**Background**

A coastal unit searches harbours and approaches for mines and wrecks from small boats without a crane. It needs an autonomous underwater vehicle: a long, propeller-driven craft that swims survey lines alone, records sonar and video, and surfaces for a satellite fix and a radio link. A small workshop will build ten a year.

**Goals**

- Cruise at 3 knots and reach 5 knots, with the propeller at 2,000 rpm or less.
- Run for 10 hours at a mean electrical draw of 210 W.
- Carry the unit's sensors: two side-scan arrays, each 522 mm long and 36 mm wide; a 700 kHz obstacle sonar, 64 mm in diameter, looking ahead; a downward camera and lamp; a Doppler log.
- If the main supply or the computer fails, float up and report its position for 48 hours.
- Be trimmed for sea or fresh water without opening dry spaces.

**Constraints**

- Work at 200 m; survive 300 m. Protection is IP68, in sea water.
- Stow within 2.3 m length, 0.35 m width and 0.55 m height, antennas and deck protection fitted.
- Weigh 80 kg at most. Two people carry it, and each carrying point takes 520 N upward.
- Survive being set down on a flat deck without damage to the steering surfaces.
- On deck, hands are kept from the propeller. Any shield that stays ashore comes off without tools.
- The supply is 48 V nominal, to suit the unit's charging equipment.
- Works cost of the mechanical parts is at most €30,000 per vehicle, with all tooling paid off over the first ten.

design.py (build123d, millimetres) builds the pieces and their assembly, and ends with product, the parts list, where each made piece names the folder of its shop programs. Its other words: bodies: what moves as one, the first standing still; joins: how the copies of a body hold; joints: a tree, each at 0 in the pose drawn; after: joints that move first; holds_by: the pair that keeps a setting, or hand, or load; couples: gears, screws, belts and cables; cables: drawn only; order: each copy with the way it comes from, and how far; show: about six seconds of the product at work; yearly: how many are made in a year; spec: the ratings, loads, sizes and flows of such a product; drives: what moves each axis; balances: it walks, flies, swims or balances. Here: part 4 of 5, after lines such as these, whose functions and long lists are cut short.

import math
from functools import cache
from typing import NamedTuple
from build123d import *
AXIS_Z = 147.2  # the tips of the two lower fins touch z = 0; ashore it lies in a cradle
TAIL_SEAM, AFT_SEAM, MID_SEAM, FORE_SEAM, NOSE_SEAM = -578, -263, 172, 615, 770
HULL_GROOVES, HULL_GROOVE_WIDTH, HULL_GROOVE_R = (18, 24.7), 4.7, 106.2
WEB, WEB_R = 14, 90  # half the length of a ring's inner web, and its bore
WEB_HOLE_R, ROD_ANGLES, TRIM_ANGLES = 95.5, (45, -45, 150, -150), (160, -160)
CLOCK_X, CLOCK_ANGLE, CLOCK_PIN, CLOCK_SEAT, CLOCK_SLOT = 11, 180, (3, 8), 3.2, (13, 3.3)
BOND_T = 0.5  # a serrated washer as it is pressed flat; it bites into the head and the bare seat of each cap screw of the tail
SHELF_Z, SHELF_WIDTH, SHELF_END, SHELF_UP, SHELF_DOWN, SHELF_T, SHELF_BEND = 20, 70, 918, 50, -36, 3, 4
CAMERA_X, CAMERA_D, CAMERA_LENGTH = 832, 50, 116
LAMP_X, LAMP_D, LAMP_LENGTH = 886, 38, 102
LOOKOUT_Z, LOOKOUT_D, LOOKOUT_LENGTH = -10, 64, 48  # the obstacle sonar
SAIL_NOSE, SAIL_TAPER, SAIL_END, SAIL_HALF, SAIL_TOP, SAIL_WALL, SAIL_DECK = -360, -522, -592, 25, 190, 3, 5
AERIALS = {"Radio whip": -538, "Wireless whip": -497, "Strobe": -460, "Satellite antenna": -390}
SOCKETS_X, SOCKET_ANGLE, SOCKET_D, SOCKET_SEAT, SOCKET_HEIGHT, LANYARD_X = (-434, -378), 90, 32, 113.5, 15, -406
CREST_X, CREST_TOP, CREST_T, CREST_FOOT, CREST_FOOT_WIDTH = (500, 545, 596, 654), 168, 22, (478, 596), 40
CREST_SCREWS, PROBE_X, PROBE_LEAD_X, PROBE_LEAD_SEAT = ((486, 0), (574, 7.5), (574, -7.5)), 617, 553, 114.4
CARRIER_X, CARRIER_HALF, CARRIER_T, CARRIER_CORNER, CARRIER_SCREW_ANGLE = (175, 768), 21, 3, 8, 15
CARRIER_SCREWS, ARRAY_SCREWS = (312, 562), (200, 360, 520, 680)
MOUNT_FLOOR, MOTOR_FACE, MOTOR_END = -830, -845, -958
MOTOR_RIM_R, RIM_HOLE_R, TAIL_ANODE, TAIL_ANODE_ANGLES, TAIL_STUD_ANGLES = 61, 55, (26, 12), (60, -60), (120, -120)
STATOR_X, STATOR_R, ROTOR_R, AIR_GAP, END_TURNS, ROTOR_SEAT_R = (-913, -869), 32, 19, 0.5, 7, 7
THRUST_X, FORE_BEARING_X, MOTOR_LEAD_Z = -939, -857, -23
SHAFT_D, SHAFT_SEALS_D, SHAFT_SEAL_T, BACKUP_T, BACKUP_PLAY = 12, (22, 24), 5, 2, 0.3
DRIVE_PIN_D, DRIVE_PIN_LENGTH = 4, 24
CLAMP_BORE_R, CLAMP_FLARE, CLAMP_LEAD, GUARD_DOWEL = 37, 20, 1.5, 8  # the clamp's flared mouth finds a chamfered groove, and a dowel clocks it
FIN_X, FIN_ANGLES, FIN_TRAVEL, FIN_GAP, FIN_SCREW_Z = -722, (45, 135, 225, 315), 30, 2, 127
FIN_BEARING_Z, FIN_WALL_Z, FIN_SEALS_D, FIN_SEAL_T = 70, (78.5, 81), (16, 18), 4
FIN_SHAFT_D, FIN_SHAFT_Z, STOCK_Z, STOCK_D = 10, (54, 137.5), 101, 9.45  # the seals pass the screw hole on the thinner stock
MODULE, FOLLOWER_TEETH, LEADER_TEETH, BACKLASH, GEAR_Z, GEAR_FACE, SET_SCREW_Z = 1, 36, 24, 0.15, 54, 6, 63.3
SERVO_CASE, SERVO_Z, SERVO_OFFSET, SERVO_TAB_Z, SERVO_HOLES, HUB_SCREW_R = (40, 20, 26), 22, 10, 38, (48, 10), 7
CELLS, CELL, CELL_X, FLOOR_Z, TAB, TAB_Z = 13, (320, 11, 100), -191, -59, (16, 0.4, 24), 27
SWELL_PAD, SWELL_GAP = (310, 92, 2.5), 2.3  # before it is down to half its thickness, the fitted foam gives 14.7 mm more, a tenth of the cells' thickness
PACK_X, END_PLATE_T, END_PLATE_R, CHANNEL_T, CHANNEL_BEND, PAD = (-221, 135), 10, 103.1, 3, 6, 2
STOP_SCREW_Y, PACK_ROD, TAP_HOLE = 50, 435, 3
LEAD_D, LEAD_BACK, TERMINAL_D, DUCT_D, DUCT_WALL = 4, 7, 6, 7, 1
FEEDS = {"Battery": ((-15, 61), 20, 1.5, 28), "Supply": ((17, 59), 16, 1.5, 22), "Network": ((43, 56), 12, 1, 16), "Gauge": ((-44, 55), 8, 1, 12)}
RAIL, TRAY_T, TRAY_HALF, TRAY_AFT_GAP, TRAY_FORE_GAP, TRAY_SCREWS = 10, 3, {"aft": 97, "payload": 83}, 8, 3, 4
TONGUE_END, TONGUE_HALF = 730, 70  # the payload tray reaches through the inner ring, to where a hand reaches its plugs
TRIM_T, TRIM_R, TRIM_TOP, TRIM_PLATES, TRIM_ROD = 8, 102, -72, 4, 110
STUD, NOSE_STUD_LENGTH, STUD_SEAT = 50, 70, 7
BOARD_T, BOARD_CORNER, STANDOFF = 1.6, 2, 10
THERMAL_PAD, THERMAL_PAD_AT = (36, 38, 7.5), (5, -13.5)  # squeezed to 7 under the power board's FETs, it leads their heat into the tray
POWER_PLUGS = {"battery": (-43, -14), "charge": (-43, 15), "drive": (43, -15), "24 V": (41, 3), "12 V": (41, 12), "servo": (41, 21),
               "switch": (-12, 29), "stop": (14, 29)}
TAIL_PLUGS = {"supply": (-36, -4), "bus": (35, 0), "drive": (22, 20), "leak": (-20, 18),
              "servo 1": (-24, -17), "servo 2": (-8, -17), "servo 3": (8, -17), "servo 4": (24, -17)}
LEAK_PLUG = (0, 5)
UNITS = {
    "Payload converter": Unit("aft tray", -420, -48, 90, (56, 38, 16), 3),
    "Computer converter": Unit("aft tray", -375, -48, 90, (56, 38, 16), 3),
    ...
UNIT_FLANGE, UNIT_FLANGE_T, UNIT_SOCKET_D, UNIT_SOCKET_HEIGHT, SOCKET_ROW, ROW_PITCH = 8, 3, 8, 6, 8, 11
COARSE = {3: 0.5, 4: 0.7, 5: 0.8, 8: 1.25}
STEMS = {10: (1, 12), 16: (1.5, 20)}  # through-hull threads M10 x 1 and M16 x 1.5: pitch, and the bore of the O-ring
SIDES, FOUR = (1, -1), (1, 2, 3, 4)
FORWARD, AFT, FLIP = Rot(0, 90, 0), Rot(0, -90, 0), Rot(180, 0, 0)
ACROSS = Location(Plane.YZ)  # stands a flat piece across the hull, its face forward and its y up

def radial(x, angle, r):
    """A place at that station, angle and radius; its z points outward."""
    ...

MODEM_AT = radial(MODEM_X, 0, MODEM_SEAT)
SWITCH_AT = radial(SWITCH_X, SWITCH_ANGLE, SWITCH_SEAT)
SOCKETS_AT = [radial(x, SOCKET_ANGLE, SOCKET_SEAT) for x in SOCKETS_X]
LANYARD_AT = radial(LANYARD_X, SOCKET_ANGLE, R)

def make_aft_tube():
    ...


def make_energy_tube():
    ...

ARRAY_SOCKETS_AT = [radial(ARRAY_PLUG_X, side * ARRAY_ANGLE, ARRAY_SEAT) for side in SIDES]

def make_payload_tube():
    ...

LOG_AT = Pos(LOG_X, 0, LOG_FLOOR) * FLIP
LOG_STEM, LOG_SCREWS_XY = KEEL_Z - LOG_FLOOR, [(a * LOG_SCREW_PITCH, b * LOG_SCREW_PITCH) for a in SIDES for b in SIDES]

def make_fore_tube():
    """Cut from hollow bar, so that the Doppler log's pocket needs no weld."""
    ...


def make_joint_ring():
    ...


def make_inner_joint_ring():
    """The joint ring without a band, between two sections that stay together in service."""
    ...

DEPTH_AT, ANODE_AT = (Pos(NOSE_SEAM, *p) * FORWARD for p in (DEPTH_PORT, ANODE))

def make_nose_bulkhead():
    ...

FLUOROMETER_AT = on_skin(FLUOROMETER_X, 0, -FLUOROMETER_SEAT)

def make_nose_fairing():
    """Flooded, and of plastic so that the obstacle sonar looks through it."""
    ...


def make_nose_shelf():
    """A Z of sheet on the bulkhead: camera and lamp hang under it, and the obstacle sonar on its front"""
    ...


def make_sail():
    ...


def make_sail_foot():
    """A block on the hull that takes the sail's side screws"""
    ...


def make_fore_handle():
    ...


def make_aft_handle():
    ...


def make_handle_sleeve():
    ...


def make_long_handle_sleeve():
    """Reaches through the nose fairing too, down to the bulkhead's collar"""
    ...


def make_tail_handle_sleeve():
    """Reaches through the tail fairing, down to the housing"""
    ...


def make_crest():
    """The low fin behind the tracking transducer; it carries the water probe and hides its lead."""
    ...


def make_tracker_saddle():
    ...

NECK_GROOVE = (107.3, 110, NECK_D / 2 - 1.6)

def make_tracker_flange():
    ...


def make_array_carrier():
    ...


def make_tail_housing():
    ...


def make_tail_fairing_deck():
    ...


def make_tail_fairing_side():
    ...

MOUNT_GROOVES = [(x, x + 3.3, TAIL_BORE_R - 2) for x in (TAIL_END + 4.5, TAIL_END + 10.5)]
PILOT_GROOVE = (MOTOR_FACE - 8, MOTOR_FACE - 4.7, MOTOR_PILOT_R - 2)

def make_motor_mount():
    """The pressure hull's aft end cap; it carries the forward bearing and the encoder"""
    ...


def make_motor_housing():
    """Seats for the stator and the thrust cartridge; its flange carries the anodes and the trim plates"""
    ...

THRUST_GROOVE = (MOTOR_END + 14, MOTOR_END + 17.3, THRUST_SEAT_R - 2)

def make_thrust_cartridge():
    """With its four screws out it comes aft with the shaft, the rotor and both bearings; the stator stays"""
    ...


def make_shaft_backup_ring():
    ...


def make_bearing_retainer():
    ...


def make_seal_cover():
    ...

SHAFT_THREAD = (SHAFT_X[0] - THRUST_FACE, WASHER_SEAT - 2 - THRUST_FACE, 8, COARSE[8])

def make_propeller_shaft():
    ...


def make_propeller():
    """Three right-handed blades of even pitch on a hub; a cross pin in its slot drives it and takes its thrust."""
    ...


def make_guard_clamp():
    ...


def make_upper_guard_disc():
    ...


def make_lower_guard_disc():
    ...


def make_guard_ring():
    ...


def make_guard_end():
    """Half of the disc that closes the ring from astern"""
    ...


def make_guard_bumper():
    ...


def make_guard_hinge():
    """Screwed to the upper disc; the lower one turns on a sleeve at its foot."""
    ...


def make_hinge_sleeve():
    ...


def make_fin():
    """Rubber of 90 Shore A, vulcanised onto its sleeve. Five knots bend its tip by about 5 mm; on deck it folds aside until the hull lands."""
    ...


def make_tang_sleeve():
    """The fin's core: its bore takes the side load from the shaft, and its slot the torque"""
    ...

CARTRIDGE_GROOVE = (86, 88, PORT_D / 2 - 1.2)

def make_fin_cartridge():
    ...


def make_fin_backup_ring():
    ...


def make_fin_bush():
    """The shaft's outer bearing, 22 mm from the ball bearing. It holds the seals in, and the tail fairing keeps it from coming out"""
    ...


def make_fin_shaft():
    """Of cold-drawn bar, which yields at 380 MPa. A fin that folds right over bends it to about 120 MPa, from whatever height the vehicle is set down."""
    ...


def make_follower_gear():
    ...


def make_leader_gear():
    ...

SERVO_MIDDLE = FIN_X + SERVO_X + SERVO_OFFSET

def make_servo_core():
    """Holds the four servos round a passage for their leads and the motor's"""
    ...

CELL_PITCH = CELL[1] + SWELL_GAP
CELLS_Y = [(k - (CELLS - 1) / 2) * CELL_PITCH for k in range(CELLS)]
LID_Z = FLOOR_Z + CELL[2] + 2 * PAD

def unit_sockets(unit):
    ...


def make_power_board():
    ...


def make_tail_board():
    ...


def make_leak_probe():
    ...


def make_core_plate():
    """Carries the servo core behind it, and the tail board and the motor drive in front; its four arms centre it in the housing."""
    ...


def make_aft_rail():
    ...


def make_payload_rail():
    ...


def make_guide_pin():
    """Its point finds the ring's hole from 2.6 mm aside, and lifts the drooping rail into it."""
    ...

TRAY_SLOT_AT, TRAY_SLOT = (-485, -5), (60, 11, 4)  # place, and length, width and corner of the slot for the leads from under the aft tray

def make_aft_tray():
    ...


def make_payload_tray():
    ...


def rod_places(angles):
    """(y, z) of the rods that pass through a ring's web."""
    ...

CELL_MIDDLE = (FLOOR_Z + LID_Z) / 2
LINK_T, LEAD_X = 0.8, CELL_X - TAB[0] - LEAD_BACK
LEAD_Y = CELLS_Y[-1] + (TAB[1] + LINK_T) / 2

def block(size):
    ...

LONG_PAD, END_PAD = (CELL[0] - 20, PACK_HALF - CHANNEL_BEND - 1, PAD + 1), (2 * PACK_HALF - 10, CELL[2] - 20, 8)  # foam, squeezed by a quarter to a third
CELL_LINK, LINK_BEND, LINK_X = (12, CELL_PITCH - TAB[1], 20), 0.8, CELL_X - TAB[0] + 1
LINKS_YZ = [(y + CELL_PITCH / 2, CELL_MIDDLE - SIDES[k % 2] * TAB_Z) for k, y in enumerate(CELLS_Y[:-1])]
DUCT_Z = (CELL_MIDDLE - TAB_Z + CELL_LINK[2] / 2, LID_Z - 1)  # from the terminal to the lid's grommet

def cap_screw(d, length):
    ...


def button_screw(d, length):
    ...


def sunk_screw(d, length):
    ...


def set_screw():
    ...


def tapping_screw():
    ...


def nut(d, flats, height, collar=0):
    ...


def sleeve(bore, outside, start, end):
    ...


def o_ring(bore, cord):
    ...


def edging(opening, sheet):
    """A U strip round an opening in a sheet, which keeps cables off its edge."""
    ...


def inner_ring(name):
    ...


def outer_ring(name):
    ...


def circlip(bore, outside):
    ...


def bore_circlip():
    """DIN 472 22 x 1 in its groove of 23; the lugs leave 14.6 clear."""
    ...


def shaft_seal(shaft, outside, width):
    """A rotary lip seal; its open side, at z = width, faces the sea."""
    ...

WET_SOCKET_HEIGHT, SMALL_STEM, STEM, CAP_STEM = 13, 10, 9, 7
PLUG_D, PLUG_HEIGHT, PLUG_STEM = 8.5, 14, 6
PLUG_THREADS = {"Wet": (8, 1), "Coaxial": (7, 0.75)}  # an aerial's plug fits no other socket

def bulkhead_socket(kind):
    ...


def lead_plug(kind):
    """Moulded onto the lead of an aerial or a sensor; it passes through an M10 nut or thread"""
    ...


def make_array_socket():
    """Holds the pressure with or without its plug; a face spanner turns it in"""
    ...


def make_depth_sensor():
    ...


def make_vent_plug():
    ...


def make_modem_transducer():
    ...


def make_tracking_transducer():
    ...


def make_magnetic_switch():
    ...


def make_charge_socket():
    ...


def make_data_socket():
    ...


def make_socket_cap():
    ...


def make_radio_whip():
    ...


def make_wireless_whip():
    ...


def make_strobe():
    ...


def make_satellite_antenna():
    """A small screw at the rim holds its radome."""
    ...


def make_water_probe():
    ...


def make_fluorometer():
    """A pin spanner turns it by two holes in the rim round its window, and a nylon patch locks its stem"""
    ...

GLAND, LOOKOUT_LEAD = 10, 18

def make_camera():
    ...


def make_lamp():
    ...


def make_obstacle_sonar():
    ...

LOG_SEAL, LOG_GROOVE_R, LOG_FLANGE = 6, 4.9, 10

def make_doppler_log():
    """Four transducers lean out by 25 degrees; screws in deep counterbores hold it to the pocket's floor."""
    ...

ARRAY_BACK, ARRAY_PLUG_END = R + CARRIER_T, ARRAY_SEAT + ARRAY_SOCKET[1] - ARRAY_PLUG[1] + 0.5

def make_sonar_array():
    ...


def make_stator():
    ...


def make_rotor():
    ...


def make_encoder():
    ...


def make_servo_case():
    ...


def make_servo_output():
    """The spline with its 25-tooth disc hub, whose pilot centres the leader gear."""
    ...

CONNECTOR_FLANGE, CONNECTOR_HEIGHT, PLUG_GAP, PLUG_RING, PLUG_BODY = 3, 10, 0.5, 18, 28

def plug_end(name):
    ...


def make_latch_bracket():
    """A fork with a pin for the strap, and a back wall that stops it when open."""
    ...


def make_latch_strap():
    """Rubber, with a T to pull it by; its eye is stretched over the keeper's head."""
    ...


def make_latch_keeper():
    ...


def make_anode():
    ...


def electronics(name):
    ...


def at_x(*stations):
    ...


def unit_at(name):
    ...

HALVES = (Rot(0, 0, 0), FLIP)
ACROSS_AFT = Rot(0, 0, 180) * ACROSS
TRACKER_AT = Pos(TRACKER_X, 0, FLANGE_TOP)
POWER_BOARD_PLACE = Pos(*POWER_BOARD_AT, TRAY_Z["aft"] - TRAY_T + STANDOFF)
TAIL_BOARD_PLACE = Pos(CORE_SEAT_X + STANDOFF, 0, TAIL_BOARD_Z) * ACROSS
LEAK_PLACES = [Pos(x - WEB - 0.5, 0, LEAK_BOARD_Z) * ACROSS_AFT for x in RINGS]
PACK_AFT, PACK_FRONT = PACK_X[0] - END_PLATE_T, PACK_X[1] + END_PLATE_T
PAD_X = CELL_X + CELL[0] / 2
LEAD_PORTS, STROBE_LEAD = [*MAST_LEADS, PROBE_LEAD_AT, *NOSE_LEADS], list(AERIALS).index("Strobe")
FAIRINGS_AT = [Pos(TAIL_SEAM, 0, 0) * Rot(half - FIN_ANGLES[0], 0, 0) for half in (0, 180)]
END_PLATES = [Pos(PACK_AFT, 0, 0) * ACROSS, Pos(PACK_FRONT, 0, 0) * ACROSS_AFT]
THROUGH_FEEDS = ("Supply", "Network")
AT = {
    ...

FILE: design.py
    "Fore trim rod": [Pos(MID_SEAM - WEB - 7 + TRIM_ROD, y, z) * FORWARD for y, z in rod_places(TRIM_ANGLES)],
    "Trim nut": [Pos(x, y, z) * way for x, way in ((MID_SEAM - WEB, AFT), (MID_SEAM + WEB + TRIM_PLATES * TRIM_T, FORWARD)) for y, z in rod_places(TRIM_ANGLES)],

    "Battery end plate": END_PLATES,
    "Battery channel": at_x(PACK_X[0]), "Battery lid": [Pos(PACK_X[0], 0, LID_Z)],
    "Cell": [Pos(CELL_X, y, CELL_MIDDLE) * HALVES[k % 2] for k, y in enumerate(CELLS_Y)],
    "Cell link": [Pos(LINK_X, y, z) for y, z in LINKS_YZ],
    "Cell terminal": [Pos(LEAD_X, -side * LEAD_Y, CELL_MIDDLE + side * TAB_Z) for side in SIDES], "Lead duct": [Pos(LEAD_X, LEAD_Y, DUCT_Z[0])],
    "Lead grommet": [Pos(LEAD_X, side * LEAD_Y, LID_Z) for side in SIDES],
    "Swell pad": [Pos(PAD_X, (k - CELLS / 2) * CELL_PITCH + SWELL_PAD[2] / 2, CELL_MIDDLE) * Rot(90, 0, 0) for k in range(CELLS + 1)],
    "Cell pad": [Pos(PAD_X, side * (LONG_PAD[1] + 1) / 2, z) * way for z, way in zip((FLOOR_Z, LID_Z), HALVES) for side in SIDES],
    "End pad": [Pos(PACK_X[1], 0, CELL_MIDDLE) * ACROSS_AFT], "Cell stop": [Pos(PACK_X[0], 0, CELL_MIDDLE) * ACROSS],
    "Stop screw": [Pos(PACK_AFT, side * STOP_SCREW_Y, CELL_MIDDLE) * AFT for side in SIDES],
    "Pack spacer": [Pos(AFT_SEAM + WEB, y, z) * FORWARD for y, z in rod_places(ROD_ANGLES)],
    "Pack rod": [Pos(AFT_SEAM - WEB - 6.5 + PACK_ROD, y, z) * FORWARD for y, z in rod_places(ROD_ANGLES)],
    "Pack nut": [Pos(x, y, z) * way for x, way in ((AFT_SEAM - WEB, AFT), (PACK_FRONT, FORWARD)) for y, z in rod_places(ROD_ANGLES)],
    **{f"{name} {half}": [plate * Pos(*place, 0) * FLIP for plate in END_PLATES[:1 + (name in THROUGH_FEEDS)]]
       for name, (place, *_) in FEEDS.items() for half in ("connector", "plug")},
}
HULL = Pos(0, 0, AXIS_Z)
PLACES = {name: [HULL * at for at in places] for name, places in AT.items()}


# ---------------------------------------------------------------- Order of assembly
FROM_FRONT, FROM_AFT, FROM_ABOVE, FROM_BELOW, FROM_PORT = (1, 0, 0), (-1, 0, 0), (0, 0, 1), (0, 0, -1), (0, 1, 0)


def copies(name, numbers=None):
    return [f"{name}-{k}" for k in numbers or range(1, len(AT[name]) + 1)]


def outward(name, number=1, sense=1):
    return tuple(round(v, 5) for v in sense * AT[name][number - 1].z_axis.direction)


def put(what, way=None, travel=40):
    step = {"put": [what] if isinstance(what, str) else what}
    return {**step, "from": list(way), "travel": travel} if way else step


def fit(name, numbers=None, travel=30, sense=1):
    """Steps that bring copies in along their own axes, those that come from one side together."""
    ways = {}
    for k in numbers or range(1, len(AT[name]) + 1):
        ways.setdefault(outward(name, k, sense), []).append(f"{name}-{k}")
    return [put(names, way, travel) for way, names in ways.items()]


def stretched(name, numbers=None):
    """O-rings and grommets are eased over an edge and let go into their place."""
    return {"put": copies(name, numbers), "in_place": "opened"}


def group(name, *steps):
    return {"group": name, "steps": list(steps)}


def pair(name, number=1):
    return [f"{name} inner-{number}", f"{name} outer-{number}"]


def joint(k):
    """The three screws on one side of a hull joint, counted from the tail."""
    return fit("Joint screw", range(3 * k + 1, 3 * k + 4))


def ring_steps(name, k):
    two = (2 * k + 1, 2 * k + 2)
    return [put(name), *fit("Clocking pin", two), stretched("Hull O-ring", range(4 * k + 1, 4 * k + 5)), *fit("Probe washer", two), *fit("Leak probe", [k + 1]), *fit("Probe screw", two)]


def units_on(floor):
    return [step for name, unit in UNITS.items() if unit.on == floor for step in fit(name, travel=60)]


def chassis_steps(bay, k, *more):
    name, two = bay.capitalize(), (2 * k + 1, 2 * k + 2)
    rails = [group(f"{bay} rail {n}", put(f"{name} rail-{n}"), *fit("Guide pin", [2 * k + n])) for n in (1, 2)]
    return [*rails, put([f"@{bay} rail 1"], FROM_FRONT), put([f"@{bay} rail 2"], FROM_FRONT), *fit("Rail screw", two, 50),
            group(f"{bay} tray", put(f"{name} tray-1"), *more, *units_on(f"{bay} tray"), *fit(f"{name} unit screw")),
            put(f"@{bay} tray", FROM_ABOVE, 20), *fit("Tray screw", range(8 * k + 1, 8 * k + 9))]


def cartridge_steps(k):
    out, inward = outward("Fin", k), outward("Fin", k, -1)
    return [
        group(f"fin shaft {k}", put(f"Fin shaft-{k}"), put(pair("Fin bearing", k), inward)),
        group(f"cartridge {k}", put(f"Fin cartridge-{k}"), put(f"@fin shaft {k}", inward, 110), put(f"Cartridge circlip-{k}", inward),
              *[put(f"{name}-{k}", out, 90) for name in ("Inner fin seal", "Fin back-up ring", "Outer fin seal", "Fin bush")], stretched("Cartridge O-ring", [k])),
        put(f"@cartridge {k}", out, 60), *fit("Small bonding washer", (2 * k - 1, 2 * k)), *fit("Cartridge screw, thread lock", (2 * k - 1, 2 * k)),
        {"put": [f"Follower gear-{k}"], "path": [[18 * v for v in inward], [170, 0, 0]]}, *fit("Gear set screw, thread lock", [k], 12),
    ]


def servo_steps(k):
    return [put([f"Servo case-{k}", f"Servo output-{k}"], outward("Fin", k)), *fit("Servo screw", range(4 * k - 3, 4 * k + 1)),
            *fit("Leader gear", [k]), *fit("Hub screw, thread lock", (2 * k - 1, 2 * k))]


def fairing_steps(k):
    across = [round(v, 5) for v in FAIRINGS_AT[k - 1].y_axis.direction]
    return [group(f"fairing {k}", put(f"Tail fairing deck-{k}"), put(f"Tail fairing side-{k}", across)), put(f"@fairing {k}", outward("Tail fairing deck", k), 180)]


def fin_steps(k):
    return [group(f"fin blade {k}", put(f"Fin-{k}"), *fit("Tang sleeve", [k], 60, -1)), put(f"@fin blade {k}", outward("Fin", k), 90)]


def guard_steps(k, disc, *more):
    return [group(f"guard {k}", put(f"{disc} guard disc-1"), put(f"Guard ring-{k}", FROM_AFT), put(f"Guard clamp-{k}", FROM_FRONT), *fit("Disc screw", range(3 * k - 2, 3 * k + 1)), *more),
            put(f"@guard {k}", (FROM_ABOVE, FROM_BELOW)[k - 1], 140)]


def array_steps(k):
    return [group(f"array {k}", put(f"Side-scan array-{k}"), *fit("Array carrier", [k], sense=-1), *fit("Array screw", range(4 * k - 3, 4 * k + 1))),
            put(f"@array {k}", outward("Array carrier", k))]


def stacked(name, way, travel):
    return [put(copy, way, travel) for copy in copies(name)]


# A tube slides on with its wall's leads led out of its forward mouth; they are plugged in there before the next ring goes in.
ORDER = [
    put("Tail housing-1"),
    *[step for k in FOUR for step in cartridge_steps(k)],
    group("core plate", put("Core plate-1"), *fit("Standoff", FOUR, sense=-1)),
    group("servo core", put("Servo core-1"), *fit("Core insert"), *[step for k in FOUR for step in servo_steps(k)],
          put("@core plate", FROM_FRONT), *fit("Core screw, thread lock", (1, 2, 3)), *fit("Tail board"), *fit("Board screw", FOUR), *units_on("core plate"), *fit("Drive screw")),
    put("@servo core", FROM_FRONT, 150), *fit("Core screw, thread lock", (4, 5, 6, 7), 80),
    # The four meshes and their timing holes are seen from aft before the drive closes the housing.
    group("propeller shaft", put("Propeller shaft-1"), put(pair("Thrust bearing"), FROM_AFT, 80), put("Shaft circlip-1", FROM_AFT, 70), *fit("Encoder magnet")),
    group("rotor", put("Thrust cartridge-1"), put("@propeller shaft", FROM_FRONT, 90), put("Bearing retainer-1", FROM_FRONT, 110), *fit("Retainer screw, thread lock"),
          put("Motor rotor-1", FROM_FRONT, 100), put(pair("Fore bearing"), FROM_FRONT),
          *[put(f"{name}-1", FROM_AFT, 70) for name in ("Inner shaft seal", "Shaft back-up ring", "Outer shaft seal", "Seal cover")],
          *fit("Cover screw"), *fit("Drive pin"), stretched("Thrust O-ring")),
    group("stator", put("Motor housing-1"), put("Motor stator-1", FROM_FRONT, 100), *fit("Guard dowel")),
    group("drive", put("Motor mount-1"), stretched("Mount O-ring"), stretched("Pilot O-ring"), put("@stator", FROM_AFT),
          *fit("Bonding washer", range(9, 15)), *fit("Motor screw, thread lock"),
          put("@rotor", FROM_AFT, 140), *fit("Thrust screw, thread lock"), put("Shaft encoder-1", FROM_FRONT, 100), *fit("Encoder screw", travel=100)),
    put("@drive", FROM_AFT), *fit("Bonding washer", range(1, 9)), *fit("Mount screw"), *fit("Tail anode"), *fit("Tail anode screw, thread lock"),
    *fit("Trim stud, thread lock"), *stacked("Tail trim plate", FROM_AFT, 160), *fit("Stud nut", (3, 4)),

    group("aft chassis", *ring_steps("Joint ring-1", 0),
          *chassis_steps("aft", 0, *fit("Standoff", (5, 6, 7, 8), sense=-1), *fit("Thermal pad"), *fit("Power board"), *fit("Board screw", (5, 6, 7, 8)),
                         stretched("Tray grommet"), *units_on("underside"), *fit("Reserve unit screw"))),
    put("@aft chassis", FROM_FRONT, 50), *joint(0),
    group("aft section", put("Aft tube-1"), *fit("Small port O-ring", FOUR), *fit("Coaxial socket"), *fit("Wet socket", [1]), *fit("Large port O-ring", FOUR), *fit("Modem transducer"),
          *fit("Magnetic switch"), *fit("Charge socket"), *fit("Data socket"), *fit("Socket cap"), *fit("Lanyard screw"),
          *fit("Sail foot"), *fit("Foot screw", travel=40)),
    put("@aft section", FROM_FRONT, 330), *joint(1),

    group("lid", put("Battery lid-1"), stretched("Lid grommet"), stretched("Lead grommet"), *fit("Cell pad", (3, 4)), *units_on("lid"), *fit("Lid unit screw")),
    group("cell stack", put("Swell pad-1"), *[put(name, FROM_PORT) for k in range(1, CELLS + 1) for name in (f"Cell-{k}", f"Swell pad-{k + 1}")],
          *stacked("Cell link", FROM_AFT, 40), put(copies("Cell terminal"), FROM_AFT), put("Cell stop-1", FROM_AFT), *fit("Lead duct", travel=80), put("End pad-1", FROM_FRONT)),
    group("cell pack", put("Battery channel-1"), *fit("Cell pad", (1, 2)), put("@cell stack", FROM_ABOVE, 115), put("@lid", FROM_ABOVE)),
    group("aft end plate", put("Battery end plate-1"), *[step for name in FEEDS for step in fit(f"{name} connector", [1])]),
    group("fore end plate", put("Battery end plate-2"), *[step for name in THROUGH_FEEDS for step in fit(f"{name} connector", [2])]),
    group("battery", *ring_steps("Joint ring-2", 1), *fit("Pack rod"), *fit("Pack nut", FOUR), *fit("Pack spacer", travel=410), put("@aft end plate", FROM_FRONT, 400),
          put("@cell pack", FROM_FRONT, 390), put("@fore end plate", FROM_FRONT), *fit("Pack nut", (5, 6, 7, 8)), *fit("Stop screw"),
          *[step for name in FEEDS for step in fit(f"{name} plug", [1], 60)]),
    put("@battery", FROM_FRONT, 50), *joint(2),
    group("energy section", put("Energy tube-1"), *fit("Small port O-ring", [11]), *fit("Vent plug", [1])),
    put("@energy section", FROM_FRONT, 430), *joint(3), *[step for name in THROUGH_FEEDS for step in fit(f"{name} plug", [2])],

    group("payload chassis", *ring_steps("Joint ring-3", 2), *fit("Fore trim rod"), *fit("Trim nut", (1, 2)), *stacked("Trim weight", FROM_FRONT, TRIM_ROD),
          *fit("Trim nut", (3, 4), 50), *chassis_steps("payload", 1, *fit("Inertial dowel"))),
    put("@payload chassis", FROM_FRONT, 50), *joint(4),
    group("payload section", put("Payload tube-1"), *fit("Small port O-ring", [5]), *fit("Wet socket", [2]), *fit("Large port O-ring", (6, 7)), *fit("Array socket")),
    put("@payload section", FROM_FRONT, 570), *joint(5),

    group("inner ring", *ring_steps("Inner joint ring-1", 3)),
    put("@inner ring", FROM_FRONT, 160), *joint(6),
    group("tracker", put("Tracker flange-1"), stretched("Neck O-ring"), *fit("Large port O-ring", [5]), *fit("Tracking transducer")),
    group("log", put("Doppler log-1"), stretched("Stem O-ring")),
    group("fore section", put("Fore tube-1"), *fit("Tracker saddle"), put("@tracker", FROM_ABOVE), *fit("Flange screw"), put("@log", FROM_BELOW, 60), *fit("Log screw", travel=50)),
    put("@fore section", FROM_FRONT, 130), *joint(7),
    group("nose sensors", put("Nose shelf-1"), *fit("Obstacle sonar"), *fit("Sensor screw, thread lock", (1, 2)), *fit("Camera"), *fit("Camera lamp"), *fit("Sensor screw, thread lock", (3, 4, 5, 6))),
    group("bulkhead", put("Nose bulkhead-1"), *fit("Clocking pin", [9]), stretched("Hull O-ring", (17, 18)), *fit("Small port O-ring", (6, 7, 8, 9, 10, 12), 40),
          *fit("Wet socket", (3, 4, 5, 6), 50), *fit("Depth sensor", travel=50), *fit("Vent plug", [2], 50), *fit("Anode", travel=40), *fit("Anode screw", travel=50),
          *fit("Long trim stud, thread lock", travel=50)),
    put("@bulkhead", FROM_FRONT, 50), *joint(8), put("@nose sensors", FROM_FRONT, 50), *fit("Shelf screw, thread lock"), *fit("Wet plug"), *fit("Coaxial plug"),
    *stacked("Nose trim plate", FROM_FRONT, NOSE_STUD_LENGTH), *stacked("Trim shim", FROM_FRONT, 35), *fit("Stud nut", (1, 2), 35),
    group("nose", put("Nose fairing-1"), *fit("Handle insert"), *fit("Fluorometer")),
    put("@nose", FROM_FRONT, 230), *fit("Nose screw, patch lock"),

    *array_steps(1), *array_steps(2), *fit("Carrier screw, thread lock"), *fit("Carrier end screw"),
    group("sail", put("Sail-1"), *[step for name in AERIALS for step in fit(name)], *fit("Stem nut, thread lock", travel=80)),
    put("@sail", FROM_ABOVE, 90), *fit("Sail screw"),
    group("crest", put("Crest-1"), *fit("Water probe"), *fit("Crest side screw")), put("@crest", FROM_ABOVE, 80), *fit("Crest screw, thread lock"),
    *fairing_steps(1), *fairing_steps(2), *fit("Fairing screw, thread lock"),
    *fit("Fore handle", travel=80), *fit("Aft handle", travel=80), *fit("Handle sleeve"), *fit("Long handle sleeve"), *fit("Tail handle sleeve"),
    *fit("Long handle screw, patch lock"), *fit("Handle screw, patch lock"), *fit("Tail handle screw, patch lock"),
    *[step for k in FOUR for step in fin_steps(k)], *fit("Fin screw, thread lock"),
    *guard_steps(1, "Upper", *fit("Guard hinge"), *fit("Disc screw", (7, 8)), *fit("Latch keeper"), *fit("Latch screw", [3])),
    *guard_steps(2, "Lower"), *fit("Hinge sleeve"), *fit("Hinge screw, patch lock"),
    put(["Latch bracket-1", "Latch strap-1"], FROM_FRONT, 20), *fit("Latch screw", (1, 2)),
    put("Propeller-1", FROM_AFT, 80), *fit("Propeller washer"), *fit("Propeller nut"),
    put(copies("Guard end"), FROM_AFT), put("Guard bumper-1", FROM_AFT),
]


# ---------------------------------------------------------------- Harness
def world(point):
    return [round(v, 2) for v in (HULL * Pos(point)).position]


def cable(d, finish, *corners):
    """A cable along straight runs between corners, which it rounds at four diameters."""
    points = [Vector(c) for c in corners]
    runs = [b - a for a, b in zip(points, points[1:])]
    through = [(points[0], runs[0])]
    for k, (before, after) in enumerate(zip(runs, runs[1:])):
        room = min(before.length * (0.95 if k == 0 else 0.49), after.length * (0.95 if k == len(runs) - 2 else 0.49))
        back = min(max(4 * d * math.tan(math.radians(before.get_angle(after)) / 2), d), room)
        through += [(points[k + 1] - before.normalized() * back, before), (points[k + 1] + after.normalized() * back, after)]
    through.append((points[-1], runs[-1]))
    return {"d": d, "finish": finish, "through": [["hull", world(p), [round(v, 3) for v in way.normalized()]] for p, way in through]}


def socket_of(name, k):
    return (unit_at(name) * unit_sockets(UNITS[name])[k] * Pos(0, 0, UNIT_SOCKET_HEIGHT)).position


def plug_of(board, point):
    return (board * Pos(*point, BOARD_T)).position


def tip(at, z):
    return (at * Pos(0, 0, z)).position


def above(point, z):
    return Vector(point.X, point.Y, z)


def level(point, x):
    return Vector(x, point.Y, point.Z)


def arch(d, finish, a, b, z, *between):
    """Up from one plug, across at a height, and down into the other."""
    return cable(d, finish, a, above(a, z), *[Vector(*p, z) for p in between], above(b, z), b)


def coil(middle, way, side, size):
    """The corners of a spare turn, in a run that passes a point along a way; it pays out about three times its size."""
    middle, way, side = Vector(middle), Vector(way) * size / 2, Vector(side) * size
    shift = way.cross(side).normalized() * 2
    return [middle + way, middle + way + side + shift, middle - way + side + 2 * shift, middle - way + 3 * shift]


def harness():
    power, signal, coax, wet = "red plastic", "blue plastic", "grey plastic", "black rubber"
    ahead, astern, up, down, to_port, to_starboard = FROM_FRONT, FROM_AFT, FROM_ABOVE, FROM_BELOW, FROM_PORT, (0, -1, 0)
    board = {name: plug_of(POWER_BOARD_PLACE, p) for name, p in POWER_PLUGS.items()}
    tail = {name: plug_of(TAIL_BOARD_PLACE, p) for name, p in TAIL_PLUGS.items()}
    probes = [plug_of(at, LEAK_PLUG) for at in LEAK_PLACES]
    drive, computer, hub, inputs, radio, guard, junction, reserve, sonar = (
        [socket_of(name, k) for k in range(UNITS[name].sockets)]
        for name in ("Motor drive", "Computer", "Payload hub", "Input module", "Radio unit", "Battery protection", "Junction block", "Reserve controller", "Sonar unit"))
    inboard, mouth = junction[:9], junction[9:]
    outer = {name: [tip(at, plug_end(name)) for at in AT[f"{name} plug"]] for name in FEEDS}
    inner = {name: [tip(at, -END_PLATE_T) for at in AT[f"{name} connector"]] for name in FEEDS}
    dry, sea = ([tip(at, z) for at in LEAD_PORTS] for z in (-SMALL_STEM, WET_SOCKET_HEIGHT + PLUG_HEIGHT))
    leads = []

    # Battery: both poles and a balance wire from each of the twelve links go to the protection module.
    plus, minus = (at.position for at in AT["Cell terminal"])
    leads += [cable(LEAD_D, power, plus, above(plus, 67), (-172, -78, 56), (-140, -54, 56), (-112, -48, 86), above(guard[1], 86), guard[1]),
              cable(LEAD_D, "black plastic", minus, above(minus, 67), (-172, 78, 56), (-130, 46, 56), (-70, 12, 56), (guard[2].X, -4, 86), above(guard[2], 86), guard[2])]
    for y, z in LINKS_YZ:
        link = Vector(LINK_X + LINK_T / 2, y, z + CELL_LINK[2] / 2)
        leads.append(cable(1.2, "white plastic", link, above(link, 53), (-150, y / 3 - 10, 54), (-112, y / 12 - 30, 76), above(guard[0], 76), guard[0]))
    main, gauge = inner["Battery"][0], inner["Gauge"][0]
    leads += [cable(6, power, guard[3], above(guard[3], 92), (-80, main.Y, 96), level(main, -170), main),
              cable(3, signal, guard[4], above(guard[4], 82), (-20, -54, 78), (-150, gauge.Y, 70), level(gauge, -195), gauge)]
    for name, d, finish in zip(THROUGH_FEEDS, (5, 4), (power, signal)):
        aft, fore = inner[name]
        leads.append(cable(d, finish, aft, level(aft, -190), (-140, aft.Y, aft.Z + 9), (-20, aft.Y, aft.Z + 9), (60, fore.Y, fore.Z + 9), level(fore, 105), fore))
    # Across the battery section's two joints.
    main, gauge, supply, network = (outer[name][0] for name in ("Battery", "Gauge", *THROUGH_FEEDS))
    feed = socket_of("Payload converter", 1)
    leads += [cable(6, power, main, *coil(level(main, -350), astern, down, 48), above(board["battery"], main.Z), board["battery"]),
              cable(5, power, supply, level(supply, -296), *coil(level(supply, -360) + (0, 0, 14), astern, to_port, 42), above(feed, supply.Z + 14), feed),
              cable(4, signal, network, *coil(level(network, -330), astern, to_starboard, 44), above(computer[2], network.Z), computer[2]),
              cable(3, signal, gauge, *coil(level(gauge, -320), astern, down, 40), above(computer[6], gauge.Z), computer[6])]
    for name, d, finish, k in zip(THROUGH_FEEDS, (5, 4), (power, signal), (2, 1)):
        start = outer[name][1]
        leads.append(cable(d, finish, start, *coil(level(start, 218), ahead, down, 46), level(start, 630), above(hub[k], start.Z), hub[k]))
    # Supplies with their enable leads, and the reserve battery under the tray.
    for plug, name, d, z in (("24 V", "Payload converter", 5, 24), ("12 V", "Computer converter", 4, 30), ("servo", "Servo converter", 4, 36)):
        leads.append(arch(d, power, board[plug], socket_of(name, 0), z))
    leads += [arch(2, signal, computer[k], socket_of(name, 2), 44) for k, name in ((9, "Payload converter"), (10, "Servo converter"))]
    slot = [Vector(TRAY_SLOT_AT[0] + 9 * k - 22.5, TRAY_SLOT_AT[1], 0) for k in range(6)]
    through = lambda d, finish, low, k, high, z: cable(d, finish, low, above(low, -62), above(slot[k], -62), above(slot[k], z), above(high, z), high)
    leads += [arch(4, power, socket_of("Computer converter", 1), computer[5], 56), arch(3, power, socket_of("Reserve battery", 0), reserve[5], -66),
              through(3, power, reserve[4], 0, radio[0], 34), through(3, power, reserve[3], 1, socket_of("Computer converter", 2), 44), through(2, signal, reserve[2], 2, inboard[3], 48),
              through(3, power, reserve[1], 4, inboard[5 + STROBE_LEAD], 58), through(2, signal, reserve[0], 5, computer[11], 46)]
    # The aft tube's eight leads run forward to the junction block.
    charge, data = (tip(at, -STEM) for at in SOCKETS_AT)
    switch, modem = tip(SWITCH_AT, -STEM), tip(MODEM_AT, -STEM)
    leads += [cable(5, power, charge, charge + (0, 22, 0), charge + (0, 22, 42), above(mouth[0], 42), mouth[0]),
              cable(4, signal, data, data + (0, 16, 0), data + (0, 16, 30), above(mouth[1], 30), mouth[1]),
              cable(3, signal, switch, tip(SWITCH_AT, -28), above(mouth[2], tip(SWITCH_AT, -28).Z), mouth[2]), arch(4, coax, modem, mouth[3], 84),
              arch(5, power, inboard[0], board["charge"], 40), arch(4, signal, inboard[1], computer[4], 52), arch(3, signal, inboard[2], board["switch"], 46),
              arch(4, coax, inboard[4], socket_of("Modem unit", 0), 50, (-420, 0))]
    for k, x in enumerate(AERIALS.values()):
        stem, far = Vector(x, 0, SAIL_TOP - 12), x + (70 if k < 3 else -70)
        leads += [cable(3, wet, sea[k], above(sea[k], 152), (far, -10, 152), (far, 10, 167), above(stem, 167), stem),
                  arch(3, power if k == STROBE_LEAD else coax, dry[k], mouth[4 + k], 84 - 4 * k)]
    leads += [arch(3, coax, start, end, 56) for start, end in zip([plug for k, plug in enumerate(inboard[5:]) if k != STROBE_LEAD], radio[2:])]
    leads += [arch(3, signal, computer[0], socket_of("Modem unit", 1), 50), arch(3, signal, computer[1], radio[1], 60), arch(3, signal, computer[3], board["stop"], 62)]
    # Tail: the motor's and the servos' leads come forward through the core.
    stator, servo_feed = Vector(STATOR_X[1] + END_TURNS, 0, MOTOR_LEAD_Z), socket_of("Servo converter", 1)
    leads += [cable(6, power, board["drive"], above(board["drive"], 26), *coil((-520, -56, 26), astern, up, 46), (-582, -48, 26), level(drive[0], -582), drive[0]),
              cable(6, power, drive[1], level(drive[1], -600), (-600, -3, -2), (-760, -3, -2), level(stator, -800), stator),
              cable(3, signal, drive[2], level(drive[2], -608), (-608, 4, 2), (-760, 4, 2), (-790, 0, 0), (MOUNT_FLOOR + 10, 0, 0)),
              cable(3, signal, tail["drive"], level(tail["drive"], -610), level(drive[3], -610), drive[3]),
              cable(6, power, servo_feed, above(servo_feed, tail["supply"].Z), *coil(level(tail["supply"], -510), astern, up, 46), level(tail["supply"], -590), tail["supply"]),
              cable(4, signal, computer[7], above(computer[7], 64), *coil((-450, tail["bus"].Y, 64), astern, to_starboard, 46), (-540, tail["bus"].Y, 64), level(tail["bus"], -590), tail["bus"])]
    for angle, k in zip(FIN_ANGLES, (2, 1, 4, 3)):
        plug = tail[f"servo {k}"]
        leads.append(cable(4, "orange plastic", *[radial(x, angle, r).position for x, r in ((SERVO_MIDDLE, SERVO_Z), (SERVO_MIDDLE, 10), (-620, 10))], level(plug, -620), plug))
    # Leak probes.
    ends = [level(p, p.X - 8) for p in probes]
    leads += [cable(2, signal, probes[0], ends[0], (ends[0].X, -60, -45), *coil((ends[0].X, -60, 15), up, to_port, 42), level(tail["leak"], ends[0].X), tail["leak"]),
              cable(2, signal, probes[1], *coil(level(ends[1], -340), astern, up, 45), above(slot[3], ends[1].Z), above(slot[3], 52), above(computer[8], 52), computer[8]),
              cable(2, signal, probes[2], ends[2], (ends[2].X, 70, 30), (600, 70, 30), above(inputs[5], 30), inputs[5]),
              cable(2, signal, probes[3], ends[3], (ends[3].X, 30, -58), (TONGUE_END + 10, 30, -58), (TONGUE_END + 10, 30, 20), above(inputs[4], 20), inputs[4])]
    # Payload: the leads from the tubes' walls end within a hand's reach of the tubes' forward mouths.
    for at, plug in zip(ARRAY_SOCKETS_AT, sonar[1:]):
        bend = tip(at, -STEM - 22)
        leads.append(cable(5, coax, tip(at, -STEM), bend, level(bend, 600), (600, bend.Y * 0.7, 26), above(plug, 26), plug))
    log, tracker, depth = tip(LOG_AT, -LOG_STEM), tip(TRACKER_AT, -STEM), tip(DEPTH_AT, -SMALL_STEM)
    leads += [arch(4, signal, sonar[0], hub[3], 44), arch(4, signal, socket_of("Inertial unit", 0), hub[4], 50),
              arch(3, power, hub[0], socket_of("Sensor converter", 0), 36, (450, -52)), arch(3, power, socket_of("Sensor converter", 1), hub[6], 42, (450, -46)),
              cable(4, signal, log, above(log, -55), (TONGUE_END + 14, 0, -55), (TONGUE_END + 14, 0, 10), above(hub[9], 10), hub[9]),
              cable(4, coax, tracker, above(tracker, 80), *coil((640, -8, 80), astern, down, 40), above(socket_of("Transponder", 0), 80), socket_of("Transponder", 0)),
              arch(3, signal, socket_of("Transponder", 1), hub[5], 12), arch(4, signal, inputs[3], hub[11], 6), arch(3, signal, dry[4], inputs[2], 74),
              cable(3, signal, depth, level(depth, 690), above(inputs[0], depth.Z), inputs[0]),
              cable(3, wet, sea[4], above(sea[4], 153), (582, 0, 153), (582, 0, 131), (PROBE_X, 0, 131), (PROBE_X, 0, CREST_TOP - 8))]
    leads += [cable(4, signal, end, level(end, 625), (625, end.Y, 26), above(plug, 26), plug) for end, plug in zip(dry[5:8], (hub[7], hub[8], hub[10]))]
    leads.append(cable(4, signal, dry[8], level(dry[8], 690), above(inputs[1], dry[8].Z), inputs[1]))
    # The flooded nose.
    camera, lamp = (Vector(x, 0, SHELF_Z - SHELF_T + GLAND) for x in (CAMERA_X, LAMP_X))
    lookout = Vector(SHELF_END + LOOKOUT_LEAD, 0, LOOKOUT_Z + LOOKOUT_D / 2 + GLAND)
    leads += [cable(4, wet, lookout, above(lookout, 50), (895, -42, 50), level(sea[5], 830), sea[5]),
              cable(4, wet, camera, above(camera, 40), level(sea[6], CAMERA_X), sea[6]),
              cable(4, wet, lamp, above(lamp, 40), level(sea[7], LAMP_X - 6), sea[7]),
              cable(3, wet, sea[8], *coil(level(sea[8], 845), ahead, down, 42), (890, 38, 58), tip(FLUOROMETER_AT, -40), tip(FLUOROMETER_AT, -12))]
    # Wire lanyards keep the sockets' caps.
    for at, side in zip(SOCKETS_AT, SIDES):
        cap, eye = tip(at, SOCKET_HEIGHT + 1.5) + (0, 0, -7), tip(LANYARD_AT, 1) + (0, 0, -3.8)
        leads.append(cable(1.2, "steel", cap, cap + (0, 0, -34), eye + (-4 * side, -2, -38), eye))
    return leads


# ---------------------------------------------------------------- Materials and bought units
ALUMINIUM, SHEET, STAINLESS, TITANIUM, BRONZE = "aluminium 6061-T6", "aluminium 5052-H32", "stainless steel 316", "titanium grade 2", "phosphor bronze"
BRASS, ACETAL, NYLON, ABS = "brass C260", "acetal (POM)", "PA12", "ABS"
YELLOW, BLACK, ANODISED, BLACK_ANODISED = "#f4cc12 paint", "black paint", "anodised aluminium", "#1d1d20 anodised"
MOTOR = "frameless brushless motor 64 x 44, 48 V 400 W, 1.8 N m, with Hall sensors"
SERVO = "digital servo 7.4 V, 1.8 N m stall, with magnetic absolute encoder and disc hub"
EDGING = "grommet edging strip for 3 mm sheet"
LATCH = "rubber draw latch with its bracket, 60 N"


def made(folder, material, finish, **more):
    return {"folder": folder, "material": material, "finish": finish, **more}


def stainless(size):
    return {"bought": size, "material": STAINLESS, "finish": "stainless steel"}


def seal(size):
    return {"bought": size, "material": "rubber NBR"}


def bought(name, grams, finish="black plastic", material=None, **more):
    return {"bought": name, "grams": grams, "finish": finish, **({"material": material} if material else {}), **more}


def thread(male, d, pitch, start, end):
    return {"male": male, "d": d, "pitch": pitch, "from": list(start), "to": list(end)}


def stem_thread(size, length):
    return [thread(True, size, STEMS[size][0], (0, 0, 0), (0, 0, -length))]


def cap_thread():
    return thread(False, 10, STEMS[10][0], (0, 0, SOCKET_HEIGHT), (0, 0, SOCKET_HEIGHT - CAP_STEM - 2))


def plug_thread(kind, male):
    top = 0 if male else WET_SOCKET_HEIGHT
    return thread(male, *PLUG_THREADS[kind], (0, 0, top), (0, 0, top - PLUG_STEM - 2 * (not male)))


def feed_thread(name):
    return [thread(True, *FEEDS[name][1:3], (0, 0, 0), (0, 0, -END_PLATE_T)), coupling_thread(name, True)]


def coupling_thread(name, male):
    return thread(male, FEEDS[name][1], 1, (0, 0, CONNECTOR_FLANGE + PLUG_GAP * (not male)), (0, 0, CONNECTOR_HEIGHT))


def latch_threads(*places):
    return [thread(False, 4, COARSE[4], (x, y, 0), (x, y, 6.1)) for x, y in places]


def lip_seal(shaft, outside, width, grams):
    return bought(f"PTFE-lipped high-pressure rotary seal {shaft} x {outside} x {width}, 40 bar", grams, "black rubber", "rubber FKM")


def back_threads(y):
    return [thread(False, 4, COARSE[4], (0, side * y, 0), (0, side * y, 8.1)) for side in SIDES]


def array_threads():
    return [thread(False, 3, COARSE[3], (x - CARRIER_X[0], 0, ARRAY_BACK), (x - CARRIER_X[0], 0, ARRAY_BACK + 6)) for x in ARRAY_SCREWS]


def hub_threads():
    return [thread(False, 3, COARSE[3], (0, side * HUB_SCREW_R, GEAR_Z), (0, side * HUB_SCREW_R, GEAR_Z - 4)) for side in SIDES]


def shaft_thread():
    return thread(True, *SHAFT_THREAD[2:], (SHAFT_THREAD[0], 0, 0), (SHAFT_THREAD[1], 0, 0))


def fin_joints(k):
    axis = outward("Fin", k)
    return [{"name": f"fin {k}", "type": "hinge", "on": "hull", "moves": f"fin {k}", "at": world(AT["Fin cartridge"][k - 1].position), "axis": axis, "range": [-FIN_TRAVEL, FIN_TRAVEL]},
            {"name": f"servo {k}", "type": "hinge", "on": "hull", "moves": f"servo {k}", "at": world(AT["Leader gear"][k - 1].position), "axis": axis}]


def steer(pitch=0, yaw=0, roll=0):
    """The X tail's mixer: fin angles for the three commands."""
    return {f"fin {k}": roll + p * pitch + y * yaw for k, p, y in zip(FOUR, (1, 1, -1, -1), (1, -1, -1, 1))}


if __name__ == "__main__":
    assembly = Compound(children=[
        PLACES["Tail housing"][0] * make_tail_housing(),  # Tail housing-1
        PLACES["Aft tube"][0] * make_aft_tube(),  # Aft tube-1
        PLACES["Energy tube"][0] * make_energy_tube(),  # Energy tube-1
        PLACES["Payload tube"][0] * make_payload_tube(),  # Payload tube-1
        PLACES["Fore tube"][0] * make_fore_tube(),  # Fore tube-1
        *[at * make_joint_ring() for at in PLACES["Joint ring"]],  # Joint ring
        PLACES["Inner joint ring"][0] * make_inner_joint_ring(),  # Inner joint ring-1
        PLACES["Nose bulkhead"][0] * make_nose_bulkhead(),  # Nose bulkhead-1
        *[at * sleeve(0, CLOCK_PIN[0], 0, CLOCK_PIN[1]) for at in PLACES["Clocking pin"]],  # Clocking pin
        *[at * o_ring(2 * HULL_GROOVE_R, 3.5) for at in PLACES["Hull O-ring"]],  # Hull O-ring
        *[at * sunk_screw(5, 12) for at in PLACES["Joint screw"]],  # Joint screw
        PLACES["Nose fairing"][0] * make_nose_fairing(),  # Nose fairing-1
        PLACES["Nose shelf"][0] * make_nose_shelf(),  # Nose shelf-1
        *[at * button_screw(4, 10) for at in PLACES["Nose screw, patch lock"]],  # Nose screw, patch lock
        *[at * sleeve(5, 6, -8, 0) for at in PLACES["Handle insert"]],  # Handle insert
        *[at * button_screw(4, 10) for at in PLACES["Shelf screw, thread lock"]],  # Shelf screw, thread lock
        PLACES["Camera"][0] * make_camera(),  # Camera-1
        PLACES["Camera lamp"][0] * make_lamp(),  # Camera lamp-1
        PLACES["Obstacle sonar"][0] * make_obstacle_sonar(),  # Obstacle sonar-1
        *[at * button_screw(4, 10) for at in PLACES["Sensor screw, thread lock"]],  # Sensor screw, thread lock
        PLACES["Fluorometer"][0] * make_fluorometer(),  # Fluorometer-1

        PLACES["Depth sensor"][0] * make_depth_sensor(),  # Depth sensor-1
        PLACES["Anode"][0] * make_anode(),  # Anode-1
        PLACES["Anode screw"][0] * cap_screw(4, 16),  # Anode screw-1
        *[at * sleeve(4.5, TAIL_ANODE[0], 0, TAIL_ANODE[1]) for at in PLACES["Tail anode"]],  # Tail anode
        *[at * cap_screw(4, 20) for at in PLACES["Tail anode screw, thread lock"]],  # Tail anode screw, thread lock
        *[at * bulkhead_socket("Wet") for at in PLACES["Wet socket"]],  # Wet socket
        *[at * lead_plug("Wet") for at in PLACES["Wet plug"]],  # Wet plug
        *[at * bulkhead_socket("Coaxial") for at in PLACES["Coaxial socket"]],  # Coaxial socket
        *[at * lead_plug("Coaxial") for at in PLACES["Coaxial plug"]],  # Coaxial plug
        *[at * make_vent_plug() for at in PLACES["Vent plug"]],  # Vent plug
        *[at * o_ring(12, 1.5) for at in PLACES["Small port O-ring"]],  # Small port O-ring
        *[at * o_ring(20, 1.5) for at in PLACES["Large port O-ring"]],  # Large port O-ring
        PLACES["Modem transducer"][0] * make_modem_transducer(),  # Modem transducer-1
        PLACES["Magnetic switch"][0] * make_magnetic_switch(),  # Magnetic switch-1
        PLACES["Charge socket"][0] * make_charge_socket(),  # Charge socket-1
        PLACES["Data socket"][0] * make_data_socket(),  # Data socket-1
        *[at * make_array_socket() for at in PLACES["Array socket"]],  # Array socket
        *[at * make_socket_cap() for at in PLACES["Socket cap"]],  # Socket cap
        PLACES["Lanyard screw"][0] * button_screw(4, 6),  # Lanyard screw-1
        PLACES["Sail"][0] * make_sail(),  # Sail-1
        *[at * make_sail_foot() for at in PLACES["Sail foot"]],  # Sail foot
        *[at * cap_screw(4, 30) for at in PLACES["Foot screw"]],  # Foot screw
        *[at * button_screw(4, 10) for at in PLACES["Sail screw"]],  # Sail screw
        PLACES["Radio whip"][0] * make_radio_whip(),  # Radio whip-1
        PLACES["Wireless whip"][0] * make_wireless_whip(),  # Wireless whip-1
        PLACES["Strobe"][0] * make_strobe(),  # Strobe-1
        PLACES["Satellite antenna"][0] * make_satellite_antenna(),  # Satellite antenna-1
        *[at * nut(10, 16, 5) for at in PLACES["Stem nut, thread lock"]],  # Stem nut, thread lock
        PLACES["Tracker saddle"][0] * make_tracker_saddle(),  # Tracker saddle-1
        PLACES["Tracker flange"][0] * make_tracker_flange(),  # Tracker flange-1
        PLACES["Tracking transducer"][0] * make_tracking_transducer(),  # Tracking transducer-1
        PLACES["Neck O-ring"][0] * o_ring(2 * NECK_GROOVE[2], 2),  # Neck O-ring-1
        *[at * sunk_screw(4, 20) for at in PLACES["Flange screw"]],  # Flange screw
        PLACES["Crest"][0] * make_crest(),  # Crest-1
        PLACES["Water probe"][0] * make_water_probe(),  # Water probe-1
        *[at * button_screw(4, 10) for at in PLACES["Crest screw, thread lock"]],  # Crest screw, thread lock
        *[at * tapping_screw() for at in PLACES["Crest side screw"]],  # Crest side screw
        PLACES["Fore handle"][0] * make_fore_handle(),  # Fore handle-1
        PLACES["Aft handle"][0] * make_aft_handle(),  # Aft handle-1
        *[at * make_handle_sleeve() for at in PLACES["Handle sleeve"]],  # Handle sleeve
        *[at * make_long_handle_sleeve() for at in PLACES["Long handle sleeve"]],  # Long handle sleeve
        *[at * button_screw(5, 20) for at in PLACES["Long handle screw, patch lock"]],  # Long handle screw, patch lock
        *[at * make_tail_handle_sleeve() for at in PLACES["Tail handle sleeve"]],  # Tail handle sleeve
        *[at * button_screw(5, 16) for at in PLACES["Tail handle screw, patch lock"]],  # Tail handle screw, patch lock
        *[at * button_screw(5, 12) for at in PLACES["Handle screw, patch lock"]],  # Handle screw, patch lock
        *[at * make_array_carrier() for at in PLACES["Array carrier"]],  # Array carrier
        *[at * make_sonar_array() for at in PLACES["Side-scan array"]],  # Side-scan array
        *[at * sunk_screw(3, 8) for at in PLACES["Array screw"]],  # Array screw
        *[at * button_screw(4, 8) for at in PLACES["Carrier screw, thread lock"]],  # Carrier screw, thread lock
        *[at * button_screw(4, 16) for at in PLACES["Carrier end screw"]],  # Carrier end screw
        PLACES["Doppler log"][0] * make_doppler_log(),  # Doppler log-1
        *[at * cap_screw(4, 16) for at in PLACES["Log screw"]],  # Log screw
        PLACES["Stem O-ring"][0] * o_ring(2 * LOG_GROOVE_R, 1.5),  # Stem O-ring-1
        *[at * make_tail_fairing_deck() for at in PLACES["Tail fairing deck"]],  # Tail fairing deck
        *[at * make_tail_fairing_side() for at in PLACES["Tail fairing side"]],  # Tail fairing side
        *[at * button_screw(4, 10) for at in PLACES["Fairing screw, thread lock"]],  # Fairing screw, thread lock
        PLACES["Motor mount"][0] * make_motor_mount(),  # Motor mount-1
        *[at * o_ring(2 * MOUNT_GROOVES[0][2], 2.5) for at in PLACES["Mount O-ring"]],  # Mount O-ring
        PLACES["Pilot O-ring"][0] * o_ring(2 * PILOT_GROOVE[2], 2.5),  # Pilot O-ring-1
        *[at * cap_screw(4, 16) for at in PLACES["Mount screw"]],  # Mount screw
        *[at * sleeve(4.3, 8, 0, BOND_T) for at in PLACES["Bonding washer"]],  # Bonding washer
        PLACES["Motor housing"][0] * make_motor_housing(),  # Motor housing-1
        *[at * cap_screw(4, 16) for at in PLACES["Motor screw, thread lock"]],  # Motor screw, thread lock
        PLACES["Motor stator"][0] * make_stator(),  # Motor stator-1
        PLACES["Motor rotor"][0] * make_rotor(),  # Motor rotor-1
        PLACES["Thrust bearing inner"][0] * inner_ring("6201"),  # Thrust bearing inner-1
        PLACES["Thrust bearing outer"][0] * outer_ring("6201"),  # Thrust bearing outer-1
        PLACES["Fore bearing inner"][0] * inner_ring("6000"),  # Fore bearing inner-1
        PLACES["Fore bearing outer"][0] * outer_ring("6000"),  # Fore bearing outer-1
        PLACES["Shaft circlip"][0] * circlip(11.5, 15.5),  # Shaft circlip-1
        PLACES["Thrust cartridge"][0] * make_thrust_cartridge(),  # Thrust cartridge-1
        PLACES["Thrust O-ring"][0] * o_ring(2 * THRUST_GROOVE[2], 2.5),  # Thrust O-ring-1
        *[at * sunk_screw(3, 8) for at in PLACES["Thrust screw, thread lock"]],  # Thrust screw, thread lock
        PLACES["Inner shaft seal"][0] * shaft_seal(SHAFT_D, SHAFT_SEALS_D[0], SHAFT_SEAL_T),  # Inner shaft seal-1
        PLACES["Shaft back-up ring"][0] * make_shaft_backup_ring(),  # Shaft back-up ring-1
        PLACES["Outer shaft seal"][0] * shaft_seal(SHAFT_D, SHAFT_SEALS_D[1], SHAFT_SEAL_T),  # Outer shaft seal-1
        PLACES["Bearing retainer"][0] * make_bearing_retainer(),  # Bearing retainer-1
        *[at * cap_screw(3, 8) for at in PLACES["Retainer screw, thread lock"]],  # Retainer screw, thread lock
        PLACES["Seal cover"][0] * make_seal_cover(),  # Seal cover-1
        *[at * sunk_screw(3, 8) for at in PLACES["Cover screw"]],  # Cover screw
        PLACES["Shaft encoder"][0] * make_encoder(),  # Shaft encoder-1
        *[at * cap_screw(3, 8) for at in PLACES["Encoder screw"]],  # Encoder screw
        PLACES["Encoder magnet"][0] * sleeve(0, 6, 0, 3),  # Encoder magnet-1
        PLACES["Propeller shaft"][0] * make_propeller_shaft(),  # Propeller shaft-1
        PLACES["Propeller"][0] * make_propeller(),  # Propeller-1
        PLACES["Drive pin"][0] * sleeve(0, DRIVE_PIN_D, 0, DRIVE_PIN_LENGTH),  # Drive pin-1
        PLACES["Propeller washer"][0] * sleeve(8.4, 16, 0, 1.6),  # Propeller washer-1
        PLACES["Propeller nut"][0] * nut(8, 13, 6.8, 9.2),  # Propeller nut-1
        *[at * make_guard_clamp() for at in PLACES["Guard clamp"]],  # Guard clamp
        PLACES["Guard dowel"][0] * sleeve(0, 3, 0, GUARD_DOWEL),  # Guard dowel-1
        PLACES["Upper guard disc"][0] * make_upper_guard_disc(),  # Upper guard disc-1
        PLACES["Lower guard disc"][0] * make_lower_guard_disc(),  # Lower guard disc-1
        *[at * make_guard_ring() for at in PLACES["Guard ring"]],  # Guard ring
        *[at * make_guard_end() for at in PLACES["Guard end"]],  # Guard end
        *[at * button_screw(4, 16) for at in PLACES["Disc screw"]],  # Disc screw
        PLACES["Guard hinge"][0] * make_guard_hinge(),  # Guard hinge-1
        PLACES["Hinge sleeve"][0] * make_hinge_sleeve(),  # Hinge sleeve-1
        PLACES["Hinge screw, patch lock"][0] * button_screw(5, 16),  # Hinge screw, patch lock-1
        PLACES["Latch bracket"][0] * make_latch_bracket(),  # Latch bracket-1
        PLACES["Latch strap"][0] * make_latch_strap(),  # Latch strap-1
        PLACES["Latch keeper"][0] * make_latch_keeper(),  # Latch keeper-1
        *[at * button_screw(4, 10) for at in PLACES["Latch screw"]],  # Latch screw
        PLACES["Guard bumper"][0] * make_guard_bumper(),  # Guard bumper-1
        *[at * make_fin() for at in PLACES["Fin"]],  # Fin
        *[at * make_tang_sleeve() for at in PLACES["Tang sleeve"]],  # Tang sleeve
        *[at * button_screw(3, 10) for at in PLACES["Fin screw, thread lock"]],  # Fin screw, thread lock
        *[at * make_fin_shaft() for at in PLACES["Fin shaft"]],  # Fin shaft
        *[at * make_fin_cartridge() for at in PLACES["Fin cartridge"]],  # Fin cartridge
        *[at * o_ring(2 * CARTRIDGE_GROOVE[2], 1.5) for at in PLACES["Cartridge O-ring"]],  # Cartridge O-ring
        *[at * cap_screw(3, 10) for at in PLACES["Cartridge screw, thread lock"]],  # Cartridge screw, thread lock
        *[at * sleeve(3.2, 6, 0, BOND_T) for at in PLACES["Small bonding washer"]],  # Small bonding washer
        *[at * inner_ring("6900") for at in PLACES["Fin bearing inner"]],  # Fin bearing inner
        *[at * outer_ring("6900") for at in PLACES["Fin bearing outer"]],  # Fin bearing outer
        *[at * bore_circlip() for at in PLACES["Cartridge circlip"]],  # Cartridge circlip
        *[at * shaft_seal(FIN_SHAFT_D, FIN_SEALS_D[0], FIN_SEAL_T) for at in PLACES["Inner fin seal"]],  # Inner fin seal
        *[at * make_fin_backup_ring() for at in PLACES["Fin back-up ring"]],  # Fin back-up ring
        *[at * shaft_seal(FIN_SHAFT_D, FIN_SEALS_D[1], FIN_SEAL_T) for at in PLACES["Outer fin seal"]],  # Outer fin seal
        *[at * make_fin_bush() for at in PLACES["Fin bush"]],  # Fin bush
        *[at * make_follower_gear() for at in PLACES["Follower gear"]],  # Follower gear
        *[at * set_screw() for at in PLACES["Gear set screw, thread lock"]],  # Gear set screw, thread lock
        *[at * make_leader_gear() for at in PLACES["Leader gear"]],  # Leader gear
        *[at * cap_screw(3, 10) for at in PLACES["Hub screw, thread lock"]],  # Hub screw, thread lock
        *[at * make_servo_case() for at in PLACES["Servo case"]],  # Servo case
        *[at * make_servo_output() for at in PLACES["Servo output"]],  # Servo output
        *[at * tapping_screw() for at in PLACES["Servo screw"]],  # Servo screw
        PLACES["Servo core"][0] * make_servo_core(),  # Servo core-1
        *[at * sleeve(4, 5, -8, 0) for at in PLACES["Core insert"]],  # Core insert
        PLACES["Core plate"][0] * make_core_plate(),  # Core plate-1
        *[at * button_screw(4, 10) for at in PLACES["Core screw, thread lock"]],  # Core screw, thread lock
        PLACES["Tail board"][0] * make_tail_board(),  # Tail board-1
        PLACES["Power board"][0] * make_power_board(),  # Power board-1
        PLACES["Thermal pad"][0] * block(THERMAL_PAD),  # Thermal pad-1
        *[at * make_leak_probe() for at in PLACES["Leak probe"]],  # Leak probe
        *[at * sleeve(3, 4.2, 0, STANDOFF) for at in PLACES["Standoff"]],  # Standoff
        *[at * button_screw(3, 8) for at in PLACES["Board screw"]],  # Board screw
        *[at * sleeve(3.2, 7, 0, 0.5) for at in PLACES["Probe washer"]],  # Probe washer
        *[at * button_screw(3, 8) for at in PLACES["Probe screw"]],  # Probe screw
        *[at * make_aft_rail() for at in PLACES["Aft rail"]],  # Aft rail
        PLACES["Aft tray"][0] * make_aft_tray(),  # Aft tray-1
        *[at * make_payload_rail() for at in PLACES["Payload rail"]],  # Payload rail
        PLACES["Payload tray"][0] * make_payload_tray(),  # Payload tray-1
        *[at * cap_screw(5, 40) for at in PLACES["Rail screw"]],  # Rail screw
        *[at * make_guide_pin() for at in PLACES["Guide pin"]],  # Guide pin
        *[at * button_screw(3, 8) for at in PLACES["Tray screw"]],  # Tray screw
        PLACES["Tray grommet"][0] * edging(TRAY_SLOT, TRAY_T),  # Tray grommet-1
        *[at * sleeve(0, 4, 0, 8) for at in PLACES["Inertial dowel"]],  # Inertial dowel
        PLACES["Payload converter"][0] * electronics("Payload converter"),  # Payload converter-1
        PLACES["Computer converter"][0] * electronics("Computer converter"),  # Computer converter-1
        PLACES["Servo converter"][0] * electronics("Servo converter"),  # Servo converter-1
        PLACES["Radio unit"][0] * electronics("Radio unit"),  # Radio unit-1
        PLACES["Modem unit"][0] * electronics("Modem unit"),  # Modem unit-1
        PLACES["Computer"][0] * electronics("Computer"),  # Computer-1
        PLACES["Sonar unit"][0] * electronics("Sonar unit"),  # Sonar unit-1
